**Hand-over after the customer visit: fan module for a 2U rack server**

The customer builds servers with six fans in a row behind the drives. They need a hot-plug fan module: a 12 V brushless axial fan in a carrier, which a technician swaps while the server runs.

- **Volume and cost:** 200,000 a year, factory cost at most €12.
- **Air:** each module removes 270 W with at most 15 K rise, against about 300 Pa. Inlet air reaches 40 °C. Five years, day and night.
- **Supply:** at most 4 A per slot, plus speed-control and tachometer lines.
- **Fan:** standard 60 mm frame, 60 × 60 × 38 mm, 4.5 mm holes on a 50 mm square, to suit their service stock.
- **Bay:** 65.6 mm wide, 52 mm along the air, 80 mm from floor to lid, 70 mm pitch. The module enters from above.
- **Bay walls:** one side has a notch 12 mm wide, centred 26 mm from the inlet end, upper edge 60.8 mm above the floor. The other has an upright slot 3 mm wide, centred 12.5 mm from the inlet end.
- **Header in the floor:** four 1.14 mm square posts at 3.96 mm pitch, in line with the air: tachometer, ground, 12 V, speed control, counted from the inlet. Their middle is 21.8 mm from the inlet end, and 21.75 mm from the bay's centre toward the notched wall, within 0.2 mm. They reach from 3 mm below the floor to 8 mm above it, in a 24 × 14 mm opening. Plugging or unplugging may take 28 N.
- **Mass:** at most 155 g, which the cage is qualified for.
- **Swap:** one hand, no tool, at most 15 N of squeeze. It must not go in the wrong way round.
- **Safety:** a 12 mm test finger pushed with 30 N at the inlet must not reach the blades. Plastics to UL 94 V-0.
- **Vibration:** the drives are sensitive. At full speed, at most a tenth of the fan's shake may reach the cage.

The designer's answer:

## What the heat and the bay ask

At 40 °C air weighs 1.127 kg/m³, so removing 270 W at 15 K takes 270 / (1.127 × 1005 × 15) = 15.9 l/s. The frame fixes the diameter, so speed has to deliver it. I set 15,000 rpm as the top, which is 250 turns a second.

The handling loads are 28 N up or down at the plug and 30 N from a finger on the inlet. The bay leaves little: 65.6 mm for a 60 mm fan, its carrier and any room to move.

## Main choices

| Question | Chosen | Alternative | Why it loses |
|---|---|---|---|
| Fan in carrier | hung on rubber pins | screwed tight | passes all the 250 Hz shake to the cage |
| Carrier | two shells, split at mid-depth | one tub and a cover | 0.6° draft over 51 mm widens 64.6 to 65.7 mm, too wide for the bay |
| Release | arm that is its own spring | lever, pivot and steel spring | more pieces to buy and fit at €12 |
| Motor | single phase, four switches | three phase, six switches | starts more easily, but costs more |
| Bearings | two ball bearings | sleeve | poor odds over five years at this speed and heat |

## Air through a 60 mm frame

Five blades run between a 17.2 mm hub radius and a 28.1 mm tip radius. At mid-blade they move at 35.6 m/s and rise from about 31° to 52° against the plane of rotation. At 15.9 l/s the air passes at 10.2 m/s, so it could leave with 35.6 − 10.2 / tan 52° ≈ 28 m/s of swirl. That is worth ½ × 1.127 × 28² ≈ 440 Pa, too much to waste on plain struts. Nine curved vanes recover part of it and also carry the motor base. Five and nine share no factor, so the blades don't all meet vanes at once.

Tip clearance is 0.5 to 0.7 mm, because the duct is drafted.

## A motor that parks where it can start

A single-phase motor has dead points. The pole shoes therefore taper, so the gap to the magnet runs from 0.5 to 0.8 mm and the rotor comes to rest off them. Four coils of 24 turns in 0.5 mm wire total about 0.36 Ω, which loses 3.3² × 0.36 = 3.9 W at the rated 3.3 A. Some air returns through the stator and leaves by four vents in the hub.

The bearings stand 19.5 mm apart in a brass tube. A spring gives about 1.5 N/mm × 2.5 mm = 3.8 N of preload. The fan's thrust acts the same way, into a clip on the shaft.

## Keeping the shake from the drives

Eight silicone pins hold the frame 1 mm clear of each shell's posts, with 0.4 mm to sway at the tightest place, between duct and side plates. I estimate 50 Hz for the hung fan sideways. At 250 Hz that passes 1 / ((250 / 50)² − 1) ≈ 4%. Along the air the pins are stiffer and pass more; how much is still to be worked out.

## Plugging in live

Ground must arrive first. Its contact stands furthest forward, 12 V is 0.8 mm behind and the two signals 1.6 mm.

The module can stand 0.5 mm off along the air, the plug floats 0.5 mm each way in the carrier, and the header may be 0.2 mm out, so a post can start 1.2 mm off. Funnels of 4.6 × 3.6 mm catch it up to 1.23 mm off. Plug and module then shift until the posts enter their 1.4 mm windows.

## Out with one hand

A latch and a grip clasp the carrier's sides, each with a pad above the top. Pads flush with the sides would leave 5.4 mm between neighbours. Set 9 mm in, they leave 20.6 mm between the lips, enough for a finger.

The latch's catch reaches 1.5 mm into the notch with the module centred. Releasing it moves the pad about 2.8 mm. A firmly clamped arm, 18 × 2.6 mm and 30 mm long, would need 3 × 2400 × 26 × 2.8 / 30³ ≈ 19.4 N, which is too much. The 1.8 mm plate at its root bends as well, and I estimate 10 N in all. The edge of the carrier's top wall stops the arm.

The grip carries a rib for the bay's slot. Turned round, the module is 66.7 mm wide at that rib and stays out of the 65.6 mm bay.

## A guard that holds a finger

The widest hole passes a ball of about 9.5 mm, and the blades start 10.7 mm behind the face. The outer ring, 1.4 × 3.2 mm, spans 17.7 mm between spokes. At 30 N it sees 30 × 17.7 / 8 / 2.4 ≈ 28 MPa, against roughly 50 MPa for PC-ABS. That leaves out the spokes to the side rails, which join them over only 1.9 mm of their 4.4 mm depth, beside the hook pockets. Those joints must be calculated before release.

## Materials and processes

At this volume every shape deserves its own tool. The cost aim rules out screws, and slides wherever a shape can avoid them. An aluminium frame would be 1.8 times as dense as PBT-GF30 and would eat into the mass margin.

| Piece | Material | Process and what it asks |
|---|---|---|
| Shells | PC-ABS V0 | moulded, pulled along the air: draft, even walls, snaps without slides |
| Latch, grip | PC-ABS V0 | moulded, pulled sideways: slits under the rims form the hooks |
| Damping pins (8) | silicone | transfer moulded, with pull tails cut off after fitting |
| Plug housing | PA6 V0 | moulded: cells from the rear, funnels from the face |
| Contacts (4) | phosphor bronze, gold on nickel | progressive die: open crimp barrels |
| Frame | PBT-GF30 V0 | moulded round the tube, two slides for the waist |
| Bearing tube | brass | turned: shoulder touching only the outer races |
| Impeller | PBT-GF30 V0 | moulded over cup and shaft: blades that don't overlap |
| Rotor cup | DC01, zinc plated | drawn, then pierced: generous bottom radius |
| Shaft | stainless 420 | knurled, grooved, hardened, ground |
| Laminations (20) | M400-50A, 0.5 mm | progressive die that stacks the pack |
| Insulators (2) | PA6 V0 | moulded: thin, even walls |
| Spring | spring steel | coiled |
| Driver board | FR4 | etched, placed, reflowed |
| Label | polyester | die cut |

Bought: 693ZZ bearings, DIN 6799 clip, magnet ring, winding wire, terminal pins and leads.

## Order of assembly

1. Insulate the lamination pack, press in the pins and wind it. Crimp the leads, then solder them to the board and the board to the pins.
2. Glue the stator onto the tube in the frame; a rib in the board's notch sets its angle. Fit the bearings.
3. Glue the magnet into the moulded rotor, balance it with putty, add the spring, pass the shaft through the bearings and fit the clip. Test, then label.
4. Click the contacts into the plug. Draw the damping pins into the flanges, and cut the tails behind them.
5. Lower fan and plug into the inlet shell and snap on the outlet shell, which shuts the plug's seat. Draw the pin heads through, and cut the tails.
6. Snap on latch and grip.

## Check against the brief

| Target | Verdict |
|---|---|
| €12 | not costed; served by the single-phase motor, screwless joints and shells without slides |
| 270 W at 15 K, 300 Pa | to be tested |
| Five years, 40 °C | to be tested; grease life decides |
| 4 A | rated 3.3 A; to be tested. At standstill 12 / 0.36 ≈ 33 A would flow, so the driver board must limit starting and plug-in current; its circuit isn't in the model yet |
| Standard frame | met: 60 × 60 × 38 mm, 4.5 mm holes on 50 mm |
| Bay and lid | met: 65.1 mm at the split, 51 mm deep, pads 73.1 mm above the floor |
| Header position | to be tested; at nominal sizes a post can start 1.2 mm off, and the funnels take 1.23 mm. Moulding tolerances need more than that 0.03 mm, so the plug's float must shrink |
| 28 N at the plug | to be tested; the grip's arm sees only 28 × 7 / 20 ≈ 10 MPa |
| 155 g | met: 138 g, calculated |
| One hand, 15 N | to be tested; estimate 10 N |
| Wrong way round | met: blocked by 1.1 mm |
| Finger | openings met: 9.5 mm against 12 mm; strength at 30 N to be tested, 28 MPa calculated in the outer ring, spoke ends still to be calculated |
| V-0 | met by the grades of the moulded plastics; silicone, label, magnet binder and lead insulation to be confirmed |
| A tenth of the shake | to be tested; estimate 4% sideways, along the air still to be worked out |

Weak spots, of which the first stays open and I accept the rest:

- The soft mounting resonates near 3,000 rpm, so the customer must be asked to keep the speed control from dwelling there.
- Some air leaks back through the gap round the hung fan.
- The bearings have shields but no pressure seals.
- The winding is tight: 4.7 mm² of copper in about 6.9 mm² beside each tooth.

design.py (build123d, millimetres) builds the pieces and their assembly, and ends with product, the parts list, where each made piece names the folder of its shop programs. Its other words: bodies: what moves as one, the first standing still; joins: how the copies of a body hold; joints: a tree, each at 0 in the pose drawn; stops: copies that meet at the end of a range; springs: their two ends; cables: drawn only; order: each copy with the way it comes from, and how far; show: about six seconds of the product at work; part_of: the larger machine; in_place: wound, tied or threaded where it sits; limbs: a latch, tab or flap that bends as part of its piece; yearly: how many are made in a year; spec: the ratings, loads, sizes and flows of such a product; tools: tool points with their payload. Part 1 of 2:

FILE: design.py
"""Hot-plug server fan module, 60 mm, 12 V 3.3 A. Air runs along +z; the module lifts out of its bay along +y."""
from math import cos, radians, sin, tan

from build123d import *


DRAFT = 0.6
SLOPE = tan(radians(DRAFT))

# Fan frame, with the standard face "fan 60". Heights in the fan count from its inlet face.
FAN, FAN_R, HOLE_PITCH, HOLE = 60, 4, 50, 4.5
FAN_H, FLANGE = 38, 3.5
THROAT_R, DUCT_R, FLARE_R, MOUTH = 28.6, 29.9, 32.3, 58
HUB_R, HUB_WALL = 17.2, 1.4
LABEL_SEAT_R, LABEL_SEAT_H, LABEL_D, LABEL_T = 15.7, 0.5, 29, 0.1
WELL_R, BOSS_R, BOSS_Z = 10.5, 7, 30  # the well under the label has room for the clip's applicator
BASE_RIBS, BASE_RIB = 6, 1.1  # keep the motor from rocking in resonance at running speed
CLOCK_R, CLOCK_ANGLE, CLOCK_NOTCH = 14.1, 330, 1.3  # a rib in a notch of the board turns the stator to the leads' way
VANES, VANE_START = 9, -4
VANE_CURVE = [(16.2, -6), (22.5, 22.5), (31, 44)]  # radius, angle
VANE_ROWS = [(26, 22, 1.2), (31, 8, 1.3), (36, 0, 0.8)]  # height, turn, width
VANE_FOOT = [(28.8, 32.5), (31, 35), (31, 46), (28.8, 41.5), (29.5, 38.5)]  # the spur where a vane meets the flare
VANE_FLANK = (-4, -0.6)
VANE_Z, VANE_TOP = VANE_ROWS[0][0], VANE_ROWS[-1][0]
LEAD_NOTCH = [(13.5, 192), (19, 192), (22.5, 206), (21.8, 216), (18, 224), (13.5, 224)]
LEAD_ANGLE, LEAD_GROOVE, LEAD_Z, LEAD_D = 210, 5.5, 33.5, 1.2

# Bearings and shaft
SHAFT_D, BEARING_D, BEARING_W, RACE_D = 3, 8, 4, 4.4  # 693ZZ
BEARING_Z, SEAT_D = (11.5, 31), 8.02  # a slip fit with retaining compound, which leaves the bearings their play
TUBE_Z, TUBE_TOP = 10.5, BEARING_Z[1] + BEARING_W
TUBE_D, TUBE_SEAT_D, TUBE_BORE, TUBE_CHAMFER = 11, 9.95, 7, 0.3
SHAFT_Z, SHAFT_TOP, SHAFT_PLAY, SHAFT_CHAMFER = 2.2, 36.8, 0.01, 0.3
KNURL_D, KNURL_L = 3.2, 6
GROOVE_D, CLIP_D, CLIP_T = 2.3, 6, 0.6  # DIN 6799
GROOVE_W = CLIP_T + 0.05
SPRING_D, SPRING_WIRE, SPRING_FITTED, SPRING_FREE = 4.2, 0.4, 2.9, 5.4  # closes after 0.5, before a knock brings the rotor to label or board
SPRING_Z = BEARING_Z[0] - SPRING_FITTED

# Stator: single phase, four poles
POLES, SHEETS, SHEET_T, STACK_Z = 4, 20, 0.5, 11.5
STACK_H = SHEETS * SHEET_T
STACK_TOP = STACK_Z + STACK_H
STATOR_BORE, YOKE_R, SHOE_R, TOOTH, SLOT_MOUTH = 10, 6.8, 11, 4, 2
PEG_R, PEG_D, PEG_H, PEG_GRIP = 6.7, 1, 0.25, 0.02  # half-sheared pegs, by which the die locks the sheets into one pack, all the same way up
SHOE_FACE = [(12.5, -45), (12.45, 0), (12.2, 45)]  # the tapered air gap parks the rotor where it can start
LINER, LINER_H, CHEEK, LIP_H, LIP_W, LIP_R = 0.75, 4.8, 0.8, 3.5, 10, 12.1
COLLAR_R, COLLAR_H = 5.6, 4.4
WIRE, TURNS, COIL_W, COIL_H = 0.5, 24, 10.6, 17  # 0.36 ohm in all: 3.9 W at the rated current
PIN_D, PIN_KNURL_D, PIN_L, PIN_R, PIN_SUNK, POST_D = 1, 1.1, 5.5, 11.4, 2.6, 2.3
PIN_ANGLES = (90, 0, 180)  # the winding's ends, and a pin that steadies the board by the leads and lets it on one way only
BOARD_D, BOARD_BORE, BOARD_T, BOARD_Z = 30, 11.4, 1, STACK_TOP + COLLAR_H
PAD_R, PAD_HOLE, PIN_HOLE = 12.7, 0.8, 1.2
PAD_ANGLES = {"blue": 191, "yellow": 202, "black": 213, "red": 224}

# Rotor: 15,000 rpm at most, clockwise as seen from the outlet
# The putty that balances it, between the hub's ribs and inside the cup's rim, is left out
NOSE_Z, NOSE_R, RIM_Z, TIP_R, HUB_TAPER = 1, 3, 23.5, 28.1, 0.4
CUP_R, CUP_T, CUP_BEND, CUP_HOLE = HUB_R - HUB_WALL, 0.8, 1.6, 9
CUP_Z = NOSE_Z + HUB_WALL
LOCKS, LOCK_R, LOCK_D, LOCK_HEAD, SHAFT_BOSS = 4, 9.5, 2.6, 4, 6.4
VENT_D, VENT_MOUTH = 4.5, 5.5  # air from behind the blades runs through the stator and out at the nose
MAGNET_D, MAGNET_BORE, MAGNET_H, MAGNET_Z, HUB_RIB = 29.9, 26, 14, 8.7, 1.2
BLADES, BLADE_CURVE = 5, [(16.4, 0), (22.5, -2.5), (29.5, -9)]
BLADE_ROWS = [(4.2, 0, 2), (9, 20.5, 2.4), (14, 38, 2.2), (19, 52, 1.7), (RIM_Z, 61, 1.1)]  # height, turn, width
BLADE_Z, BLADE_FLANK = BLADE_ROWS[0][0], (67, 62.5)

# Carrier. Heights in a shell count from its face.
WIDTH, TOP, FACE_BOTTOM, TOP_R, FOOT_R, EDGE_R = 64.6, 33, -29.8, 2, 5.5, 0.5
WALL, FLOOR = 1.8, 1
BOTTOM = -31.6  # behind the face the bottom steps out, to leave a wall that fills round the fan
POST_H, DAMPER_GAP = 5.5, 1
FAN_Z = POST_H + DAMPER_GAP
DEPTH = FAN_H + 2 * FAN_Z
SPLIT = DEPTH / 2
BAR_TOP, BAR_BOTTOM, POST_IN, POST_R = 27.8, -27.5, 19.7, 5
LATCH_END, LATCH_HEEL = 16.2, [(-27.4, 16.2), (-25.2, POST_IN)]
RECESS_D, RECESS_FLOOR_D, RECESS_H, RIB, RIB_H = 8.3, 6.8, 4.3, 1.05, 1.8
CORE_OUTS = [(29.2, 29.9, 2.4), (-29.2, 29.9, 2.4), (-29.2, 18.6, 2), *[(x, y, 1.6) for x in (-29.6, 29.6) for y in (-21.6, 21.6)]]  # x, y, diameter
RAIL_IN = 28
GUARD_RINGS, GUARD_BAR, GUARD_H, SPOKE_W, SPOKE_H = (8, 15.5, 22.5), 1.4, 3.2, 1.7, 4.4
SPOKES = {0: 56.8, 45: 61.6, 90: 58, 135: 61.6}  # angle: length
LOOP_X, LOOP_W, LOOP_T, LOOP_L, LOOP_ROOT, LOOP_SLOT, LOOP_CATCH, BUMP_H = 9, 9, 1.3, 15.5, 6, 5, 13, 0.75

# Damping pin. The fan hangs on eight stretched stalks, at about 50 Hz sideways
HEAD_D, HEAD_H, NECK_D, NECK_LEAD, BAND_L, BARB_D, BARB_L, STRETCH = 5, 1.1, 3.8, 0.4, 1.2, 5.6, 2, 0.2
TAIL_D, TAIL_L = 2, 18

# Latch and grip: x counts inward from the carrier's side
FIT, RIM_W, RIM_T = 0.2, 3.6, 1.5
NOTCH_W, LAND = 1.1, 9
HOOK_W, HOOK_L, HOOK_H, HOOK_WINDOW, HOOK_SPAN = 6, 1, 0.8, 1.2, 27
ARM_W, ARM_T, ARM_ROOT, ARM_SLOT, KNEE, KNEE_ANGLE = 18, 2.6, 7, 1.6, 28, 60
PAD_IN, PAD_TOP, PAD_LIP = 9, 40, 1.4  # a finger has room beside the next module's pad, and a lip to pull on
PAD_Y = KNEE + PAD_IN / tan(radians(KNEE_ANGLE))
CATCH_W, CATCH_H, CATCH_Y, CATCH_RAMP, LATCH_SWING = 10, 2, 27.3, 30, 6.5
KEY_Z, KEY_W, KEY_H = 12, 1.6, 2  # a rib off the middle, for a slot in the bay: turned round, the module stays out
FINGER_WELL = ARM_W + 2 * FIT  # guides the arm
LATCH_STOP = WIDTH / 2 - PAD_IN - ARM_T - (TOP + 0.7 - ARM_ROOT) * tan(radians(LATCH_SWING))

# Plug for a four-way header of 1.14 square posts at 3.96 pitch, which enter 10 deep. Heights count from its face
WAYS = {"yellow": 1.6, "black": 0, "red": 0.8, "blue": 1.6}  # how far each lead's contact stands back: ground makes first, the signals last
PITCH, PLUG_W, PLUG_L, PLUG_H, PLUG_STEP, FLOAT = 3.96, 6.5, 16.6, 13.7, 10.5, 0.5
PLUG_X, PLUG_Y, PLUG_Z = -22.3, -35.3, 21.3
SEAT_X, SEAT_Y = (-28.5, -14), -33.1  # the wall is thickened round the plug
TAB_OUT, TAB_T, TAB_L, FLANGE_L, POLE_W, POLE_L = 1.8, 1.4, 4, 7.4, 1.2, 2
TAB_Z = (SEAT_Y - 0.3 - PLUG_Y, BOTTOM + FLOOR - PLUG_Y)  # the faces that lie either side of the shell's wall
CELL_WALL, CELL_W, CELL_L, CELL_Z, POST_WAY = 1, 2.9, 3.1, 1.9, 3.5
CELL_X = CELL_WALL - PLUG_W / 2
WINDOW, FUNNEL_W, FUNNEL_L, FUNNEL_H = 1.4, 4.6, 3.6, 1.5

# Crimp contact: its leaf gives 0.45 and presses the post with about 2.7 N
CONTACT_T, CONTACT_W, CONTACT_R, BACK_L, CRIMP_BASE = 0.25, 3, 0.75, 6.8, 1.5
LEAF = [(165, 3.6), (40, 0.8)]  # each bend, and the straight after it
LANCE_W, LANCE_Y, LANCE_L, LANCE_RISE = 0.9, 1.8, 4.5, 5
BARRELS = [(7.1, 8.7, 0.06), (9.1, 10.2, 0.45)]  # from, to, inner radius: pressed gas-tight on the lead's core (24 AWG, 7 strands), and on its insulation
SEAM = 0.1


def polar(r, angle, *z):
    return (r * cos(radians(angle)), r * sin(radians(angle)), *z)


def turned(*profile):
    """A solid of revolution about z from (radius, height) corners."""
    with BuildPart() as part:
        with BuildSketch(Plane.XZ):
            Polygon(*profile, align=None)
        revolve(axis=Axis.Z)
    return part.part


def ring(inner, outer, z0, z1):
    return turned((inner, z0), (outer, z0), (outer, z1), (inner, z1))


def block(x0, x1, y0, y1, z0, z1, taper=0):
    """A box that grows from z0 to z1, and narrows on its way by the taper."""
    with BuildPart() as part:
        with BuildSketch(Plane.XY.offset(z0)):
            with Locations(((x0 + x1) / 2, (y0 + y1) / 2)):
                Rectangle(abs(x1 - x0), abs(y1 - y0))
        extrude(amount=z1 - z0, taper=taper)
    return part.part


def aerofoil(curve, rows):
    """A vane or blade: one swept strip, turned further at each height."""
    with BuildPart() as part:
        for z, turn, width in rows:
            with BuildSketch(Plane.XY.offset(z)):
                SlotArc(Edge.make_three_point_arc(*[polar(r, a + turn) for r, a in curve]), width)
        loft()
    return part.part


def shadow(curve, rows, back):
    """The wedge under a vane or blade, from its middle to a steep flank. back: the flank's turn at the first row and at the last."""
    z0, z1 = rows[0][0], rows[-1][0]
    with BuildPart() as part:
        for z, turn, _ in rows:
            flank = back[0] + (back[1] - back[0]) * (z - z0) / (z1 - z0)
            front, rear = ([polar(r, a + t) for r, a in curve] for t in (turn, flank))
            with BuildSketch(Plane.XY.offset(z)):
                with BuildLine():
                    ThreePointArc(*front)
                    ThreePointArc(*rear)
                    for r, a in (curve[0], curve[-1]):
                        ThreePointArc(*[polar(r, a + t) for t in (turn, (turn + flank) / 2, flank)])
                make_face()
        loft()
    return part.part


def frame_waist():
    """The room between the flanges, round the duct."""
    rise = FAN * SLOPE
    with BuildPart() as waist:
        with BuildSketch(Plane.XZ):
            low = [(-FAN, FLANGE - rise / 2), (0, FLANGE + rise / 2), (FAN, FLANGE - rise / 2)]
            Polygon(*low, *[(x, FAN_H - z) for x, z in low[::-1]], align=None)
        extrude(amount=FAN, both=True)
        add(ring(0, DUCT_R, 0, FAN_H), mode=Mode.SUBTRACT)
    return waist.part


def frame_air():
    """The flared duct, less the motor base and the vanes."""
    top = FAN_H - FLANGE
    with BuildPart() as vane:
        add(shadow(VANE_CURVE, VANE_ROWS, VANE_FLANK))  # lands under the vane, drafted toward the inlet
        add(turned((HUB_R + 0.2, VANE_Z - 1), (THROAT_R - 0.05, VANE_Z - 1), (THROAT_R - 0.2, FAN_H), (HUB_R + 0.35, FAN_H)), mode=Mode.SUBTRACT)
        add(aerofoil(VANE_CURVE, VANE_ROWS))
        with BuildSketch(Plane.XY.offset(top)):
            Polygon(*[polar(*p) for p in VANE_FOOT], align=None)
        extrude(amount=VANE_TOP - top, dir=(0, 0, 1))
        add(ring(0, HUB_R - HUB_WALL / 2, 0, FAN_H), mode=Mode.SUBTRACT)
    with BuildPart() as air:
        add(turned((0, 0), (FLARE_R, 0), (THROAT_R + (VANE_Z - FLANGE) * SLOPE, FLANGE), (THROAT_R, VANE_Z),
                   (THROAT_R + (top - VANE_Z) * SLOPE, top), (FLARE_R, FAN_H), (0, FAN_H)))
        with BuildSketch(Plane.XY.offset(FAN_H / 2)):
            Rectangle(MOUTH - FAN_H * SLOPE / 2, MOUTH - FAN_H * SLOPE / 2)
        extrude(amount=FAN_H, both=True, taper=-DRAFT, mode=Mode.INTERSECT)
        add(motor_base(), mode=Mode.SUBTRACT)
        with PolarLocations(0, VANES, VANE_START):
            add(vane.part, mode=Mode.SUBTRACT)
    return air.part


def motor_base():
    floor = FAN_H - LABEL_SEAT_H
    with BuildPart() as base:
        add(turned((TUBE_D / 2, BOSS_Z), (BOSS_R - 0.1, BOSS_Z), (BOSS_R, TUBE_TOP - HUB_WALL), (WELL_R + HUB_WALL, TUBE_TOP - HUB_WALL),
                   (WELL_R + HUB_WALL + 0.1, floor - HUB_WALL), (CUP_R - 0.1, floor - HUB_WALL), (CUP_R + 0.05, VANE_Z),
                   (HUB_R + (FAN_H - VANE_Z) * SLOPE, VANE_Z), (HUB_R, FAN_H), (LABEL_SEAT_R, FAN_H), (LABEL_SEAT_R - 0.1, floor),
                   (WELL_R + 0.1, floor), (WELL_R, TUBE_TOP), (TUBE_D / 2, TUBE_TOP)))
        fillet(base.edges().group_by(Axis.Z)[-1].sort_by(SortBy.LENGTH)[-1], EDGE_R)
        with PolarLocations(0, BASE_RIBS):
            add(block(BOSS_R - 0.5, HUB_R - 0.5, -BASE_RIB / 2, BASE_RIB / 2, TUBE_TOP - 0.5, BOSS_Z, DRAFT))
            add(block(WELL_R + 0.5, HUB_R - 0.5, -BASE_RIB / 2, BASE_RIB / 2, TUBE_TOP - 0.5, floor - 0.5))
        with PolarLocations(0, 1, CLOCK_ANGLE):
            add(block(CLOCK_R, HUB_R - 0.5, -BASE_RIB / 2, BASE_RIB / 2, floor - 0.5, VANE_Z, DRAFT))
    return base.part


def lead_way():
    """The notch in the motor base and the groove in the flange, where the leads lie."""
    with BuildPart() as way:
        with BuildSketch(Plane.XY.offset(LEAD_Z)):
            Polygon(*[polar(*p) for p in LEAD_NOTCH], align=None)
            with PolarLocations(THROAT_R + 4.5, 1, LEAD_ANGLE):
                Rectangle(10, LEAD_GROOVE)
        extrude(amount=FAN_H - LEAD_Z + 1, taper=-1)
    return way.part


def make_frame():
    with BuildPart() as frame:
        with BuildSketch(Plane.XY.offset(FAN_H / 2)):
            RectangleRounded(FAN + FAN_H * SLOPE, FAN + FAN_H * SLOPE, FAN_R)
        extrude(amount=FAN_H / 2, both=True, taper=DRAFT)
        add([frame_waist(), frame_air(), lead_way()], mode=Mode.SUBTRACT)
        with GridLocations(HOLE_PITCH, HOLE_PITCH, 2, 2):
            Hole(HOLE / 2)
    return frame.part


def make_bearing_tube():
    length, seat = TUBE_TOP - TUBE_Z, SEAT_D / 2
    low, high, step = BEARING_Z[0] + BEARING_W - TUBE_Z, length - BEARING_W, STACK_TOP - TUBE_Z
    with BuildPart() as tube:
        add(turned((seat, 0), (TUBE_SEAT_D / 2, 0), (TUBE_SEAT_D / 2, step), (TUBE_D / 2, step), (TUBE_D / 2, length), (seat, length),
                   (seat, high), (TUBE_BORE / 2, high), (TUBE_BORE / 2, low), (seat, low)))
        ends = tube.edges().filter_by(GeomType.CIRCLE).group_by(Axis.Z)
        chamfer(ends[0] + ends[-1].sort_by(SortBy.RADIUS)[:1], TUBE_CHAMFER)
    return tube.part


def ball_track():
    return ring(RACE_D / 2 - 0.3, TUBE_BORE / 2, BEARING_W / 2 - 0.6, BEARING_W / 2 + 0.6)


def make_inner_ring():
    with BuildPart() as inner:
        add(ring(SHAFT_D / 2, RACE_D / 2, 0, BEARING_W))
        add(ball_track(), mode=Mode.SUBTRACT)
    return inner.part


def make_outer_ring():
    with BuildPart() as outer:
        add(ring(TUBE_BORE / 2 - 0.1, BEARING_D / 2, 0, BEARING_W))
        add([ring(RACE_D / 2 + 0.1, TUBE_BORE / 2, 0.3, BEARING_W - 0.3), ball_track()])  # shields and balls
    return outer.part


def make_shaft():
    length, groove, r = SHAFT_TOP - SHAFT_Z, TUBE_TOP + CLIP_T - SHAFT_Z, (SHAFT_D - SHAFT_PLAY) / 2
    with BuildPart() as shaft:
        add(turned((0, 0), (KNURL_D / 2, 0), (KNURL_D / 2, KNURL_L), (r, KNURL_L), (r, length), (0, length)))
        add(ring(GROOVE_D / 2, SHAFT_D, groove - GROOVE_W, groove), mode=Mode.SUBTRACT)
        chamfer(shaft.edges().group_by(Axis.Z)[-1], SHAFT_CHAMFER)
    return shaft.part


def make_spring():
    return ring(SPRING_D / 2 - SPRING_WIRE, SPRING_D / 2, 0, SPRING_FITTED)


def make_clip():
    with BuildPart() as clip:
        with BuildSketch():
            Circle(CLIP_D / 2)
            Circle(GROOVE_D / 2, mode=Mode.SUBTRACT)
            Polygon((0, -0.97), (1, -0.97), (3, -1.7), (3, 1.7), (1, 0.97), (0, 0.97), align=None, mode=Mode.SUBTRACT)
        extrude(amount=CLIP_T)
    return clip.part


def slots(inset):
    """The four winding slots, less a lining of that thickness."""
    with BuildSketch() as sketch:
        Circle(SHOE_R - inset)
        Circle(YOKE_R + inset, mode=Mode.SUBTRACT)
        with PolarLocations(SHOE_R, POLES):
            Rectangle(2 * SHOE_R, TOOTH + 2 * inset, mode=Mode.SUBTRACT)
    return sketch.sketch


def slot_mouths():
    with BuildSketch() as sketch:
        with PolarLocations(SHOE_R, POLES, 180 / POLES):
            Rectangle(4, SLOT_MOUTH)
    return sketch.sketch


def make_lamination():
    with BuildPart() as lamination:
        with BuildSketch() as sheet:
            with BuildLine():
                faces = [[polar(r, a + k * 360 / POLES) for r, a in SHOE_FACE] for k in range(POLES)]
                for face, following in zip(faces, faces[1:] + faces[:1]):
                    ThreePointArc(*face)
                    Line(face[-1], following[0])
            make_face()
            add([slots(0), slot_mouths()], mode=Mode.SUBTRACT)
            fillet(sheet.vertices(), SHEET_T / 2)
            Circle(STATOR_BORE / 2, mode=Mode.SUBTRACT)
        extrude(amount=SHEET_T)
        with PolarLocations(PEG_R, POLES):
            add(ring(0, PEG_D / 2, SHEET_T, SHEET_T + PEG_H))
            add(ring(0, (PEG_D - PEG_GRIP) / 2, 0, PEG_H), mode=Mode.SUBTRACT)
    return lamination.part


def make_insulator():
    with BuildPart() as insulator:
        with BuildSketch():
            Circle(LIP_R)
            Circle(COLLAR_R, mode=Mode.SUBTRACT)
            add([slots(LINER), slot_mouths()], mode=Mode.SUBTRACT)
        extrude(amount=CHEEK)
        with BuildSketch():  # slot liners
            add(slots(0.03))
            add([slots(LINER), slot_mouths()], mode=Mode.SUBTRACT)
        extrude(amount=-LINER_H, taper=DRAFT)
        with BuildSketch(Plane.XY.offset(CHEEK)):  # lips that keep the coils
            Circle(LIP_R)
            Circle(SHOE_R - LINER, mode=Mode.SUBTRACT)
            with PolarLocations(SHOE_R, POLES):
                Rectangle(SHOE_R, LIP_W, mode=Mode.INTERSECT)
        extrude(amount=LIP_H - CHEEK)
        add(turned((COLLAR_R, CHEEK), (YOKE_R + LINER, CHEEK), (YOKE_R + LINER - 0.1, COLLAR_H), (COLLAR_R + 0.1, COLLAR_H)))
        with Locations(*[polar(PIN_R, a) for a in PIN_ANGLES]):
            add(turned((0, 0), (POST_D / 2, 0), (POST_D / 2 - 0.04, LIP_H), (0, LIP_H)))
            add(ring(0, PIN_D / 2, LIP_H - PIN_SUNK, LIP_H), mode=Mode.SUBTRACT)
        with PolarLocations(PEG_R, POLES):  # room for the top sheet's pegs
            add(ring(0, PEG_D / 2 + 0.1, 0, PEG_H + 0.1), mode=Mode.SUBTRACT)
    return insulator.part


def make_coil():
    with BuildPart() as coil:
        with BuildSketch(Plane.YZ):
            RectangleRounded(COIL_W, COIL_H, 2.5)
            Rectangle(TOOTH + 2 * LINER, STACK_H + 2 * CHEEK, mode=Mode.SUBTRACT)
        extrude(amount=SHOE_R)
        add(ring(YOKE_R + LINER, SHOE_R - LINER, -COIL_H, COIL_H), mode=Mode.INTERSECT)
    return coil.part


def make_terminal_pin():
    foot = PIN_SUNK - 0.2
    return turned((0, 0), (PIN_KNURL_D / 2, 0), (PIN_KNURL_D / 2, foot), (PIN_D / 2, foot), (PIN_D / 2, PIN_L), (0, PIN_L))

def make_board():
    with BuildPart() as board:
        with BuildSketch():
            Circle(BOARD_D / 2)
            Circle(BOARD_BORE / 2, mode=Mode.SUBTRACT)
            with Locations(*[polar(PIN_R, a) for a in PIN_ANGLES]):
                Circle(PIN_HOLE / 2, mode=Mode.SUBTRACT)
            with Locations(*[polar(PAD_R, a) for a in PAD_ANGLES.values()]):
                Circle(PAD_HOLE / 2, mode=Mode.SUBTRACT)
            with PolarLocations(BOARD_D / 2, 1, CLOCK_ANGLE):
                RectangleRounded(BOARD_D - 2 * CLOCK_R + CLOCK_NOTCH, CLOCK_NOTCH, 0.5, mode=Mode.SUBTRACT)
        extrude(amount=BOARD_T)
    return board.part


def make_label():
    return ring(0, LABEL_D / 2, 0, LABEL_T)


def make_rotor_cup():
    with BuildPart() as cup:
        add(ring(0, CUP_R, 0, RIM_Z - CUP_Z))
        fillet(cup.edges().group_by(Axis.Z)[0], CUP_BEND + CUP_T)
        offset(amount=-CUP_T, openings=cup.faces().sort_by(Axis.Z)[-1])
        Hole(CUP_HOLE / 2)
        with PolarLocations(LOCK_R, LOCKS):
            Hole(LOCK_D / 2)
        with PolarLocations(LOCK_R, LOCKS, 180 / LOCKS):
            Hole(VENT_D / 2)
    return cup.part


def make_magnet():
    return ring(MAGNET_BORE / 2, MAGNET_D / 2, 0, MAGNET_H)


def make_impeller():
    inside = CUP_Z + CUP_T
    with BuildPart() as room:
        add(ring(0, CUP_R, CUP_Z, FAN_H))
        fillet(room.edges().group_by(Axis.Z)[0], CUP_BEND + CUP_T)
    with BuildPart() as blade:
        add(shadow(BLADE_CURVE, BLADE_ROWS, BLADE_FLANK))  # land under the blade, drafted toward the nose
        add(turned((0, NOSE_Z), (HUB_R, NOSE_Z), (HUB_R + HUB_TAPER, RIM_Z + 1), (0, RIM_Z + 1)), mode=Mode.INTERSECT)
        add(aerofoil(BLADE_CURVE, BLADE_ROWS))
        add(ring(0, TIP_R, 0, FAN_H), mode=Mode.INTERSECT)
    with BuildPart() as rib:  # the magnet is seated on its outer end
        with BuildSketch(Plane.XY.offset(inside)):
            with Locations(((CUP_HOLE / 2 + CUP_R) / 2, 0)):
                Rectangle(CUP_R - CUP_HOLE / 2, HUB_RIB)
        extrude(amount=MAGNET_Z - inside, taper=DRAFT)
        add(ring(0, MAGNET_BORE / 2, inside + CUP_T, RIM_Z), mode=Mode.SUBTRACT)
        add(offset(room.part, -CUP_T, mode=Mode.PRIVATE), mode=Mode.INTERSECT)
    with BuildPart() as impeller:
        add(turned((0, NOSE_Z), (HUB_R, NOSE_Z), (HUB_R, BLADE_Z), (HUB_R - HUB_TAPER, RIM_Z), (0, RIM_Z)))
        fillet(impeller.edges().group_by(Axis.Z)[0], NOSE_R)
        with PolarLocations(0, BLADES):
            add(blade.part)
        add(room.part, mode=Mode.SUBTRACT)
        add(turned((0, CUP_Z), (CUP_HOLE / 2, CUP_Z), (CUP_HOLE / 2, inside), (CUP_HOLE / 2 + 0.7, inside), (CUP_HOLE / 2 + 0.6, inside + CUP_T),
                   (SHAFT_BOSS / 2 + 0.2, inside + CUP_T), (SHAFT_BOSS / 2, SPRING_Z), (0, SPRING_Z)))
        with PolarLocations(LOCK_R, LOCKS):  # plugs through the cup, which carry the torque
            add([ring(0, LOCK_D / 2, CUP_Z, inside), ring(0, LOCK_HEAD / 2, inside, inside + CUP_T)])
        with PolarLocations(0, LOCKS):
            add(rib.part)
        with PolarLocations(LOCK_R, LOCKS, 180 / LOCKS):
            add(ring(0, VENT_MOUTH / 2, NOSE_Z, CUP_Z), mode=Mode.SUBTRACT)
        with Locations((0, 0, SHAFT_Z)):
            add(make_shaft(), mode=Mode.SUBTRACT)
    return impeller.part


def outline(bottom, inset=0.0):
    """The carrier seen along the air."""
    with BuildSketch() as sketch:
        with Locations((0, (TOP - inset + bottom) / 2)):
            Rectangle(WIDTH - 2 * inset, TOP - inset - bottom)
        fillet(sketch.vertices().group_by(Axis.Y)[-1], max(TOP_R - inset, 0.8))
        fillet(sketch.vertices().group_by(Axis.Y)[0], FOOT_R - inset)
    return sketch.sketch


def shell_opening():
    """The air's way between bars and corner posts, open at both sides for latch and grip."""
    with BuildPart() as opening:
        with BuildSketch() as sketch:
            Polygon((-POST_IN, BAR_TOP), (-POST_IN, POST_IN), *LATCH_HEEL[::-1], (-WIDTH, LATCH_END), (-WIDTH, -POST_IN), (-POST_IN, -POST_IN),
                    (-POST_IN, BAR_BOTTOM), (POST_IN, BAR_BOTTOM), (POST_IN, -POST_IN), (WIDTH, -POST_IN), (WIDTH, POST_IN),
                    (POST_IN, POST_IN), (POST_IN, BAR_TOP), align=None)
            fillet(sketch.vertices().filter_by(lambda v: abs(abs(v.X) - POST_IN) + abs(abs(v.Y) - POST_IN) < 0.01), POST_R)
        extrude(amount=SPLIT + 1, taper=-DRAFT)
    return opening.part


def finger_wells():
    """Room for the two pads; the edge of the top wall stops the latch and backs the grip."""
    z = SPLIT - FINGER_WELL / 2
    return [block(x, far, 0, WIDTH, z, SPLIT + 1, -DRAFT) for x, far in ((-LATCH_STOP, -WIDTH), (WIDTH / 2 - PAD_IN - ARM_T - 0.1, WIDTH))]


def plug_seat(middle):
    """A U in the bottom wall, for a plug whose middle lies that far from the shell's face."""
    half = PLUG_W / 2 + FLOAT
    return block(PLUG_X - half, PLUG_X + half, -WIDTH, BAR_BOTTOM, middle - PLUG_L / 2 - FLOAT, SPLIT + 1, -DRAFT)


def pole_notch():
    """For the plug's polarising rib: with the plug turned round, the shells don't close."""
    half = POLE_W / 2 + FLOAT
    return block(PLUG_X - half, PLUG_X + half, -WIDTH, BAR_BOTTOM, PLUG_Z - PLUG_L / 2 - POLE_L - FLOAT, PLUG_Z, -DRAFT)


def hook_y(end):
    return (end - POST_IN) / 2


def rail_seats():
    """Where the rims of latch and grip lie on the rails, with a pocket for each hook."""
    seats = []
    for side, end in ((-1, LATCH_END), (1, POST_IN)):
        inner, catch, y = side * (RAIL_IN - 1), side * (WIDTH / 2 - RIM_W + HOOK_L + FIT), hook_y(end)
        seats.append(block(inner, side * WIDTH / 2, -POST_IN - 0.05, end + 0.05, 0, RIM_T + FIT / 2))
        seats.append(block(inner, catch, y - HOOK_W / 2 - 2 * FIT, y + HOOK_W / 2 + 2 * FIT, 0, RIM_T + HOOK_H + FIT))
    return seats


def recess():
    return turned((0, 0), (RECESS_D / 2, 0), (RECESS_FLOOR_D / 2, RECESS_H), (0, RECESS_H))


def snap_places():
    """On the top and bottom walls at the split, with y pointing outward."""
    grown = (SPLIT - POST_H) * SLOPE
    return [Location((x, y, SPLIT), turn) for x in (-LOOP_X, LOOP_X) for y, turn in ((TOP + POST_H * SLOPE + grown, 0), (BOTTOM - grown, 180))]


def shell():
    """What both shells share: face on z = 0, walls up to the split."""
    neck_hole = turned((0, 0), (NECK_D / 2, 0), (NECK_D / 2, POST_H - NECK_LEAD), (NECK_D / 2 + NECK_LEAD, POST_H), (0, POST_H))
    with BuildPart() as part:
        with BuildSketch():
            add(outline(FACE_BOTTOM))
        with BuildSketch(Plane.XY.offset(POST_H)):
            add(outline(BOTTOM, -POST_H * SLOPE))
        loft(ruled=True)
        extrude(part.faces().sort_by(Axis.Z)[-1], SPLIT - POST_H, taper=-DRAFT)
        with BuildSketch(Plane.XY.offset(POST_H)):
            add(outline(BOTTOM + FLOOR, WALL))
        extrude(amount=SPLIT, taper=-DRAFT, mode=Mode.SUBTRACT)
        add([shell_opening(), *finger_wells()], mode=Mode.SUBTRACT)
        fillet(part.edges().group_by(Axis.Z)[0], EDGE_R)
        with BuildSketch(Plane.XY.offset(WALL)):  # bar and posts are cored from inside
            with Locations((0, TOP - WALL - 0.1)):
                RectangleRounded(2 * POST_IN + 4, 1.9, 0.5, align=(Align.CENTER, Align.MAX))
                Rectangle(2 * CORE_OUTS[0][0], 1.1, align=(Align.CENTER, Align.MAX))
            for x, y, diameter in CORE_OUTS:
                with Locations((x, y)):
                    Circle(diameter / 2)
        extrude(amount=POST_H - WALL, taper=-DRAFT, mode=Mode.SUBTRACT)
        with BuildSketch(Plane.YZ):
            Polygon((BAR_BOTTOM + 1, 0.5), (BAR_BOTTOM + 1, POST_H), (BOTTOM + FLOOR + 0.5, POST_H), align=None)
        extrude(amount=POST_IN - 0.5, both=True, mode=Mode.SUBTRACT)
        for side in (-1, 1):
            add(block(side * RAIL_IN, side * (WIDTH / 2 - WALL), -POST_IN - 0.5, POST_IN + 0.5, RIM_T, POST_H, DRAFT))
        add(rail_seats(), mode=Mode.SUBTRACT)
        with GridLocations(HOLE_PITCH, HOLE_PITCH, 2, 2):
            add([recess(), neck_hole], mode=Mode.SUBTRACT)
    return part.part


def make_inlet_shell():
    with BuildPart() as part:
        add(shell())
        with BuildSketch():  # finger guard
            for r in GUARD_RINGS[::-1]:
                Circle(r + GUARD_BAR / 2)
                Circle(r - GUARD_BAR / 2, mode=Mode.SUBTRACT)
        extrude(amount=GUARD_H, taper=DRAFT)
        with BuildSketch() as spokes:  # deep spokes keep a pushing finger from the rotor
            for turn, length in SPOKES.items():
                Rectangle(length, SPOKE_W, rotation=turn)
            fillet(spokes.vertices().filter_by(lambda v: Vector(v).length < GUARD_RINGS[0]), 0.8)
        extrude(amount=SPOKE_H, taper=DRAFT)
        add(block(*SEAT_X, SEAT_Y, BOTTOM + FLOOR / 2, SPLIT, POST_H, DRAFT))
        add([plug_seat(PLUG_Z), pole_notch()], mode=Mode.SUBTRACT)
        with BuildPart(mode=Mode.PRIVATE) as bump:
            with BuildSketch(Plane.YZ):
                with Locations((0, -LOOP_CATCH)):
                    Polygon((-0.5, 0), (BUMP_H, 0), (BUMP_H, 0.6), (0.08, 2), (-0.02, LOOP_CATCH), (-0.5, LOOP_CATCH), align=None)
            extrude(amount=LOOP_SLOT / 2 - FIT, both=True)
        with Locations(*snap_places()):
            add(bump.part)
    return part.part


def loop_slot():
    return block(-LOOP_SLOT / 2, LOOP_SLOT / 2, -0.6, 3 * LOOP_T, LOOP_CATCH + FIT, -SPLIT, -DRAFT)


def rib_reliefs():
    """Room under each rib for the damping pin's head, and for its tail to be drawn past."""
    return [block(x - 0.6, x + 0.6, HOLE_PITCH / 2 - HEAD_D / 2 - FIT, HOLE_PITCH / 2 + HEAD_D / 2 + FIT, RIB_H, POST_H) for x in (-HOLE_PITCH / 2, HOLE_PITCH / 2)]


def make_outlet_shell():
    with BuildPart() as loop:
        add(block(-LOOP_W / 2, LOOP_W / 2, -0.4, LOOP_T, 0, -LOOP_ROOT, DRAFT))
        add(block(-LOOP_W / 2, LOOP_W / 2, 0, LOOP_T, 0, LOOP_L, DRAFT))
        add(loop_slot(), mode=Mode.SUBTRACT)
    with BuildPart() as part:
        add(shell())
        for x in (-HOLE_PITCH / 2, HOLE_PITCH / 2):
            add(block(x - RIB / 2, x + RIB / 2, HOLE_PITCH / 2 - RECESS_D / 2 - FIT, HOLE_PITCH / 2 + RECESS_D / 2 + FIT, RECESS_H, 0, DRAFT))
        add([*rib_reliefs(), plug_seat(DEPTH - PLUG_Z)], mode=Mode.SUBTRACT)
        with Locations(*snap_places()):
            add(loop.part)
    return mirror(part.part, Plane.XY)


def make_damping_pin():
    """As fitted, with its tails cut off. The stalk is free in the gap and in most of the flange's hole."""
    seat, back = DAMPER_GAP + POST_H - RECESS_H, STRETCH - FLANGE
    with BuildPart() as pin:
        add(turned((0, back - BARB_L), (NECK_D / 2, back - BARB_L), (BARB_D / 2, back - 0.4), (BARB_D / 2, back), (HOLE / 2, back),
                   (HOLE / 2, back + BAND_L - 0.3), (NECK_D / 2, back + BAND_L), (NECK_D / 2, seat), (HEAD_D / 2, seat),
                   (HEAD_D / 2, seat + HEAD_H), (0, seat + HEAD_H)))
        fillet(pin.edges().group_by(Axis.Z)[-1], (HEAD_D - NECK_D) / 2)
    return pin.part


def pull_tail():
    """Moulded on both ends of a damping pin: it draws the barb through the flange and the head through the shell, and is then cut off."""
    return turned((0, 0), (NECK_D / 2, 0), (TAIL_D / 2, NECK_D), (TAIL_D / 4, TAIL_L), (0, TAIL_L))


def hook_windows(end):
    """A slit under each rim: it lets the rim spring over the rail, and the mould forms the hook through it"""
    y, under = hook_y(end), SPLIT - RIM_T
    return [block(-1, RIM_W - HOOK_L, y - HOOK_SPAN / 2, y + HOOK_SPAN / 2, side * under, side * (under - HOOK_WINDOW)) for side in (-1, 1)]


def side_plate(end):
    """A C that clasps both shells, with a ribbed finger pad at the top."""
    y0, y1, under = -POST_IN + FIT, end - FIT, SPLIT - RIM_T
    with BuildPart() as plate:
        add([block(0, WALL, y0, y1, 0, SPLIT), block(0, RIM_W, y0, y1, under, SPLIT)])
        fillet(plate.edges().filter_by(Axis.Y).group_by(Axis.Z)[-1].sort_by(Axis.X)[0], EDGE_R)
        add(block(0, NOTCH_W, y0 + LAND, y1 - LAND, under, SPLIT), mode=Mode.SUBTRACT)
        with BuildSketch(Plane.XZ.offset(-hook_y(end))):
            with Locations((RIM_W - HOOK_L, under)):
                Polygon((0, 0), (0, -HOOK_H), (0.1, -HOOK_H), (HOOK_L, 0), align=None)
        extrude(amount=HOOK_W / 2, both=True)
        mirror(about=Plane.XY)
        add(hook_windows(end), mode=Mode.SUBTRACT)
        with BuildSketch() as arm:
            mitre = ARM_T * tan(radians(KNEE_ANGLE / 2))
            Polygon((0, 0), (WALL, 0), (ARM_T, ARM_ROOT), (ARM_T, KNEE - mitre), (PAD_IN + ARM_T, PAD_Y - mitre),
                    (PAD_IN + ARM_T, PAD_TOP), (PAD_IN, PAD_TOP), (PAD_IN, PAD_Y), (0, KNEE), align=None)
            fillet(arm.vertices().filter_by_position(Axis.Y, KNEE - ARM_T, PAD_TOP - 1), 1)
            fillet(arm.vertices().group_by(Axis.Y)[-1].sort_by(Axis.X)[-1], 0.4)
            with Locations((PAD_IN, PAD_TOP)):
                RectangleRounded(2 * PAD_LIP, PAD_LIP, 0.4, align=(Align.CENTER, Align.MAX))
            with Locations(*[(PAD_IN, PAD_TOP - PAD_LIP - 2 * k) for k in (1, 2)]):
                Circle(0.5)
        extrude(amount=ARM_W / 2, both=True)
    return plate.part


def make_grip():
    end, tip = POST_IN - FIT, KEY_W / 4
    with BuildPart() as grip:
        add(side_plate(POST_IN))
        with BuildSketch(Plane.YZ):  # key rib, pointed where it enters the bay
            with Locations((0, SPLIT - KEY_Z)):
                half = [(-end, tip), (2 * KEY_W - end, KEY_W / 2), (end, KEY_W / 2)]
                Polygon(*[(y, -z) for y, z in half], *half[::-1], align=None)
        extrude(amount=-KEY_H, taper=DRAFT)
    return grip.part


def make_latch():
    with BuildPart() as latch:
        add(side_plate(LATCH_END))
        with BuildSketch(Plane.YZ):  # slots that free the arm
            with Locations(*[((ARM_ROOT + KNEE) / 2, side * (ARM_W + ARM_SLOT) / 2) for side in (-1, 1)]):
                SlotOverall(KNEE - ARM_ROOT, ARM_SLOT)
        extrude(amount=WALL, mode=Mode.SUBTRACT)
        with BuildSketch():  # catch for the notch of the server's cage
            land = CATCH_Y - 0.8
            Polygon((0, land - CATCH_H / tan(radians(CATCH_RAMP))), (0, CATCH_Y), (-CATCH_H, CATCH_Y), (-CATCH_H, land), align=None)
        extrude(amount=CATCH_W / 2, both=True)
    return latch.part


def plug_ways():
    """The floor of each cell in the housing."""
    return [Location((CELL_X, ((len(WAYS) - 1) / 2 - k) * PITCH, CELL_Z + back)) for k, back in enumerate(WAYS.values())]


def plug_cell():
    """Room for a contact, whose leaf stands under two shoulders, and for the post between them."""
    return [block(0, across, -along / 2, along / 2, 0, PLUG_H, -DRAFT) for across, along in ((CELL_W, CELL_L), (POST_WAY, WINDOW))]


def lance_slot():
    """Open from the face to the ledge on which the contact's lance catches."""
    return block(-CELL_WALL, 0, -LANCE_W / 2 - FIT, LANCE_W / 2 + FIT, LANCE_Y + LANCE_L + 0.1, -PLUG_H, -DRAFT)


def make_plug_housing():
    low, high, x, y = *TAB_Z, PLUG_W / 2, PLUG_L / 2
    with BuildPart() as entry:  # a funnel steers the post into a window that shields the contact's nose
        for z, size in ((0, (FUNNEL_W, FUNNEL_L)), (FUNNEL_H, (WINDOW, WINDOW))):
            with BuildSketch(Plane.XY.offset(z)):
                Rectangle(*size)
        loft()
        extrude(entry.faces().sort_by(Axis.Z)[-1], CELL_Z + max(WAYS.values()) - FUNNEL_H)
    with BuildPart() as plug:
        add([block(-x, x, -y, y, high, z, DRAFT) for z in (0, PLUG_H)])
        add(block(-POLE_W / 2, POLE_W / 2, y - 0.5, y + POLE_L, high, 0, DRAFT))
        for side in (-1, 1):  # flanges outside the shell's wall, tabs inside it
            root, tip = side * (x - FIT), side * (x + TAB_OUT)
            add(block(root, tip, -FLANGE_L / 2, FLANGE_L / 2, low - TAB_T, low))
            add([block(root, tip, end * (y - TAB_L - FIT), end * (y - FIT), high, high + TAB_T) for end in (-1, 1)])
        with BuildSketch(Plane.XZ):  # the rear is cut back beside the fan's duct
            Polygon((CELL_X + CELL_W - FIT, PLUG_STEP), (x, PLUG_STEP), (x, PLUG_H), (CELL_X + CELL_W / 2, PLUG_H), align=None)
        extrude(amount=y, both=True, mode=Mode.SUBTRACT)
        with Locations(*plug_ways()):
            add([*plug_cell(), lance_slot()], mode=Mode.SUBTRACT)
        with GridLocations(0, PITCH, 1, len(WAYS)):
            add(Pos(CELL_X + POST_WAY - WINDOW / 2, 0) * entry.part, mode=Mode.SUBTRACT)
    return plug.part


def contact_strip():
    """The contact along y, without its crimp wings: back, leaf, lance and the barrels' base."""
    middle, root = CONTACT_R + CONTACT_T / 2, Location((0, LANCE_Y, CONTACT_T / 2))
    with BuildPart() as strip:
        with BuildSketch(Plane.YZ):
            with BuildLine():
                run = Line((BACK_L, CONTACT_T / 2), (CONTACT_R + CONTACT_T, CONTACT_T / 2))
                for angle, length in LEAF:
                    bend = JernArc(run @ 1, run % 1, middle, -angle)
                    run = Line(bend @ 1, bend @ 1 + (bend % 1) * length)
            trace(line_width=CONTACT_T)
        extrude(amount=CONTACT_W / 2, both=True)
        add(block(-CRIMP_BASE / 2, CRIMP_BASE / 2, BACK_L, BARRELS[-1][1], 0, CONTACT_T))
        lance = block(-LANCE_W / 2, LANCE_W / 2, 0, LANCE_L, -CONTACT_T / 2, CONTACT_T / 2)
        add(root * lance, mode=Mode.SUBTRACT)
        add(root * Rot(-LANCE_RISE, 0, 0) * lance)
    return strip.part


def make_contact():
    with BuildPart() as contact:
        add(contact_strip())
        for start, end, r in BARRELS:
            with BuildSketch(Plane.XZ.offset(-end)):
                with Locations((0, r + CONTACT_T)):
                    SlotCenterToCenter(CRIMP_BASE, 2 * (r + CONTACT_T))
                    SlotCenterToCenter(CRIMP_BASE, 2 * r, mode=Mode.SUBTRACT)
                    Rectangle(SEAM, CONTACT_W, align=(Align.CENTER, Align.MIN), mode=Mode.SUBTRACT)
            extrude(amount=end - start)
    return contact.part


CORNERS = [(x * HOLE_PITCH / 2, y * HOLE_PITCH / 2) for x in (-1, 1) for y in (-1, 1)]
PLUG = Pos(PLUG_X, PLUG_Y, PLUG_Z) * Rot(-90, 0, 0)
CONTACT_PLACES = [PLUG * way * Rot(90, 90, 0) for way in plug_ways()]

if __name__ == "__main__":
    fan, flip = Pos(0, 0, FAN_Z), Rot(0, 180, 0)
    damping_pin, lamination, insulator, coil = make_damping_pin(), make_lamination(), make_insulator(), make_coil()
    terminal_pin, inner_ring, outer_ring, contact = make_terminal_pin(), make_inner_ring(), make_outer_ring(), make_contact()
    assembly = Compound(children=[
        make_inlet_shell(),  # Inlet shell-1
        Pos(0, 0, DEPTH) * make_outlet_shell(),  # Outlet shell-1
        Pos(-WIDTH / 2, 0, SPLIT) * make_latch(),  # Latch-1
        Pos(WIDTH / 2, 0, SPLIT) * flip * make_grip(),  # Grip-1
        *[fan * Pos(x, y) * flip * damping_pin for x, y in CORNERS],  # Damping pin
        *[fan * Pos(x, y, FAN_H) * damping_pin for x, y in CORNERS],  # Damping pin
        PLUG * make_plug_housing(),  # Plug housing-1
        *[place * contact for place in CONTACT_PLACES],  # Contact
        fan * make_frame(),  # Frame-1
        fan * Pos(0, 0, TUBE_Z) * make_bearing_tube(),  # Bearing tube-1
        fan * Pos(0, 0, FAN_H - LABEL_SEAT_H) * make_label(),  # Label-1
        *[fan * Pos(0, 0, STACK_Z + k * SHEET_T) * lamination for k in range(SHEETS)],  # Lamination
        fan * Pos(0, 0, STACK_Z) * flip * insulator,  # Insulator-1
        fan * Pos(0, 0, STACK_TOP) * insulator,  # Insulator-2
        *[fan * Pos(0, 0, STACK_Z + STACK_H / 2) * Rot(0, 0, k * 360 / POLES) * coil for k in range(POLES)],  # Coil
        *[fan * Pos(polar(PIN_R, a, STACK_TOP + LIP_H - PIN_SUNK)) * terminal_pin for a in PIN_ANGLES],  # Terminal pin
        fan * Pos(0, 0, BOARD_Z) * make_board(),  # Driver board-1
        *[fan * Pos(0, 0, z) * outer_ring for z in BEARING_Z],  # Bearing outer ring
        *[fan * Pos(0, 0, z) * inner_ring for z in BEARING_Z],  # Bearing inner ring
        fan * make_impeller(),  # Impeller-1
        fan * Pos(0, 0, CUP_Z) * make_rotor_cup(),  # Rotor cup-1
        fan * Pos(0, 0, MAGNET_Z) * make_magnet(),  # Magnet ring-1
        fan * Pos(0, 0, SHAFT_Z) * make_shaft(),  # Shaft-1
        fan * Pos(0, 0, SPRING_Z) * make_spring(),  # Preload spring-1
        fan * Pos(0, 0, TUBE_TOP) * make_clip(),  # Clip-1
    ])


def copies(name, count, first=1):
    return [f"{name}-{k}" for k in range(first, first + count)]


def made(name, material, finish, **more):
    return {name: {"folder": name.lower().replace(" ", "_"), "material": material, "finish": finish, **more}}


# Four leads of 24 AWG, soldered through the board and crimped at the plug. Each one's way from the motor base to the flange: radius, angle, height in the fan
LEADS = {
    "blue": ("#2f6fd0", [(15.5, 202, 36.2), (21, 208, 37.2), (27, 213, 36.6), (30.5, 212.6, 36), (33, 212.4, 33.5)]),  # PWM
    "yellow": ("#e8b820", [(15.5, 207, 36.2), (21, 208.7, 35.9), (27, 210.3, 37), (31.2, 210, 36.9), (33.2, 210, 33.5)]),  # tachometer
    "black": ("#151515", [(15.5, 212, 36.2), (21, 212.2, 35.6), (27, 211.5, 35.3), (30, 211, 34.7), (31.3, 211, 32.5)]),  # ground
    "red": ("#d8303c", [(15.5, 217, 35), (19, 208, 34.6), (23, 205.5, 36), (30, 207.4, 36), (32.2, 207.6, 33.5)]),  # 12 V
}


def lead(name, contact):
    colour, way = LEADS[name]
    start, _, r = BARRELS[-1]
    grip = (contact * Pos(0, start, CONTACT_T + r)).position
    points = [Vector(polar(PAD_R, PAD_ANGLES[name], FAN_Z + BOARD_Z + BOARD_T)), Vector(polar(PAD_R, (PAD_ANGLES[name] + way[0][1]) / 2, FAN_Z + LEAD_Z - 1))]
    points += [Vector(polar(r, a, FAN_Z + z)) for r, a, z in way]
    points += [Vector(polar(*way[-1][:2], grip.Z + 4)), Vector(grip.X, PLUG_Y + PLUG_H, grip.Z), grip]
    headings = [(0, 0, 1), *[(b - a).normalized() for a, b in zip(points, points[2:-3])], (0, 0, -1), (0, 0, -1), (0, -1, 0), (0, -1, 0)]
    return {"d": LEAD_D, "finish": f"{colour} plastic", "through": [["carrier", list(p), list(h)] for p, h in zip(points, headings)]}


def winding_link(a, b):
    """Magnet wire from a pin or a coil to the next."""
    return {"d": WIRE, "finish": "copper", "through": [["carrier", list(p), list((Vector(b) - Vector(a)).normalized())] for p in (a, b)]}


COIL_TOP, COIL_R = FAN_Z + STACK_Z + (STACK_H + COIL_H) / 2, (YOKE_R + SHOE_R) / 2
PIN_WRAP = FAN_Z + STACK_TOP + LIP_H + 0.4
LINKS = [(polar(PIN_R - PIN_D / 2, pin, PIN_WRAP), polar(COIL_R, coil, COIL_TOP)) for pin, coil in zip(PIN_ANGLES, (90, -20))]
LINKS += [(polar(COIL_R, a + 22, COIL_TOP), polar(COIL_R, a + 68, COIL_TOP)) for a in (90, 180, 270)]  # four coils in series, wound left and right in turn
BEARING = {"bought": "ball bearing 693ZZ 3 x 8 x 4", "material": "bearing steel", "finish": "steel"}
SHEET_NAMES, COILS, PINS, CONTACTS = copies("Lamination", SHEETS), copies("Coil", POLES), copies("Terminal pin", len(PIN_ANGLES)), copies("Contact", len(WAYS))
SHELLS, UP, DOWN = ["Inlet shell-1", "Outlet shell-1"], [0, 0, 1], [0, 0, -1]

product = {
    "name": "Hot-plug server fan module 60 x 38, 12 V 40 W, 65 CFM 700 Pa",
    "yearly": 200000,
    "part_of": "rack server",
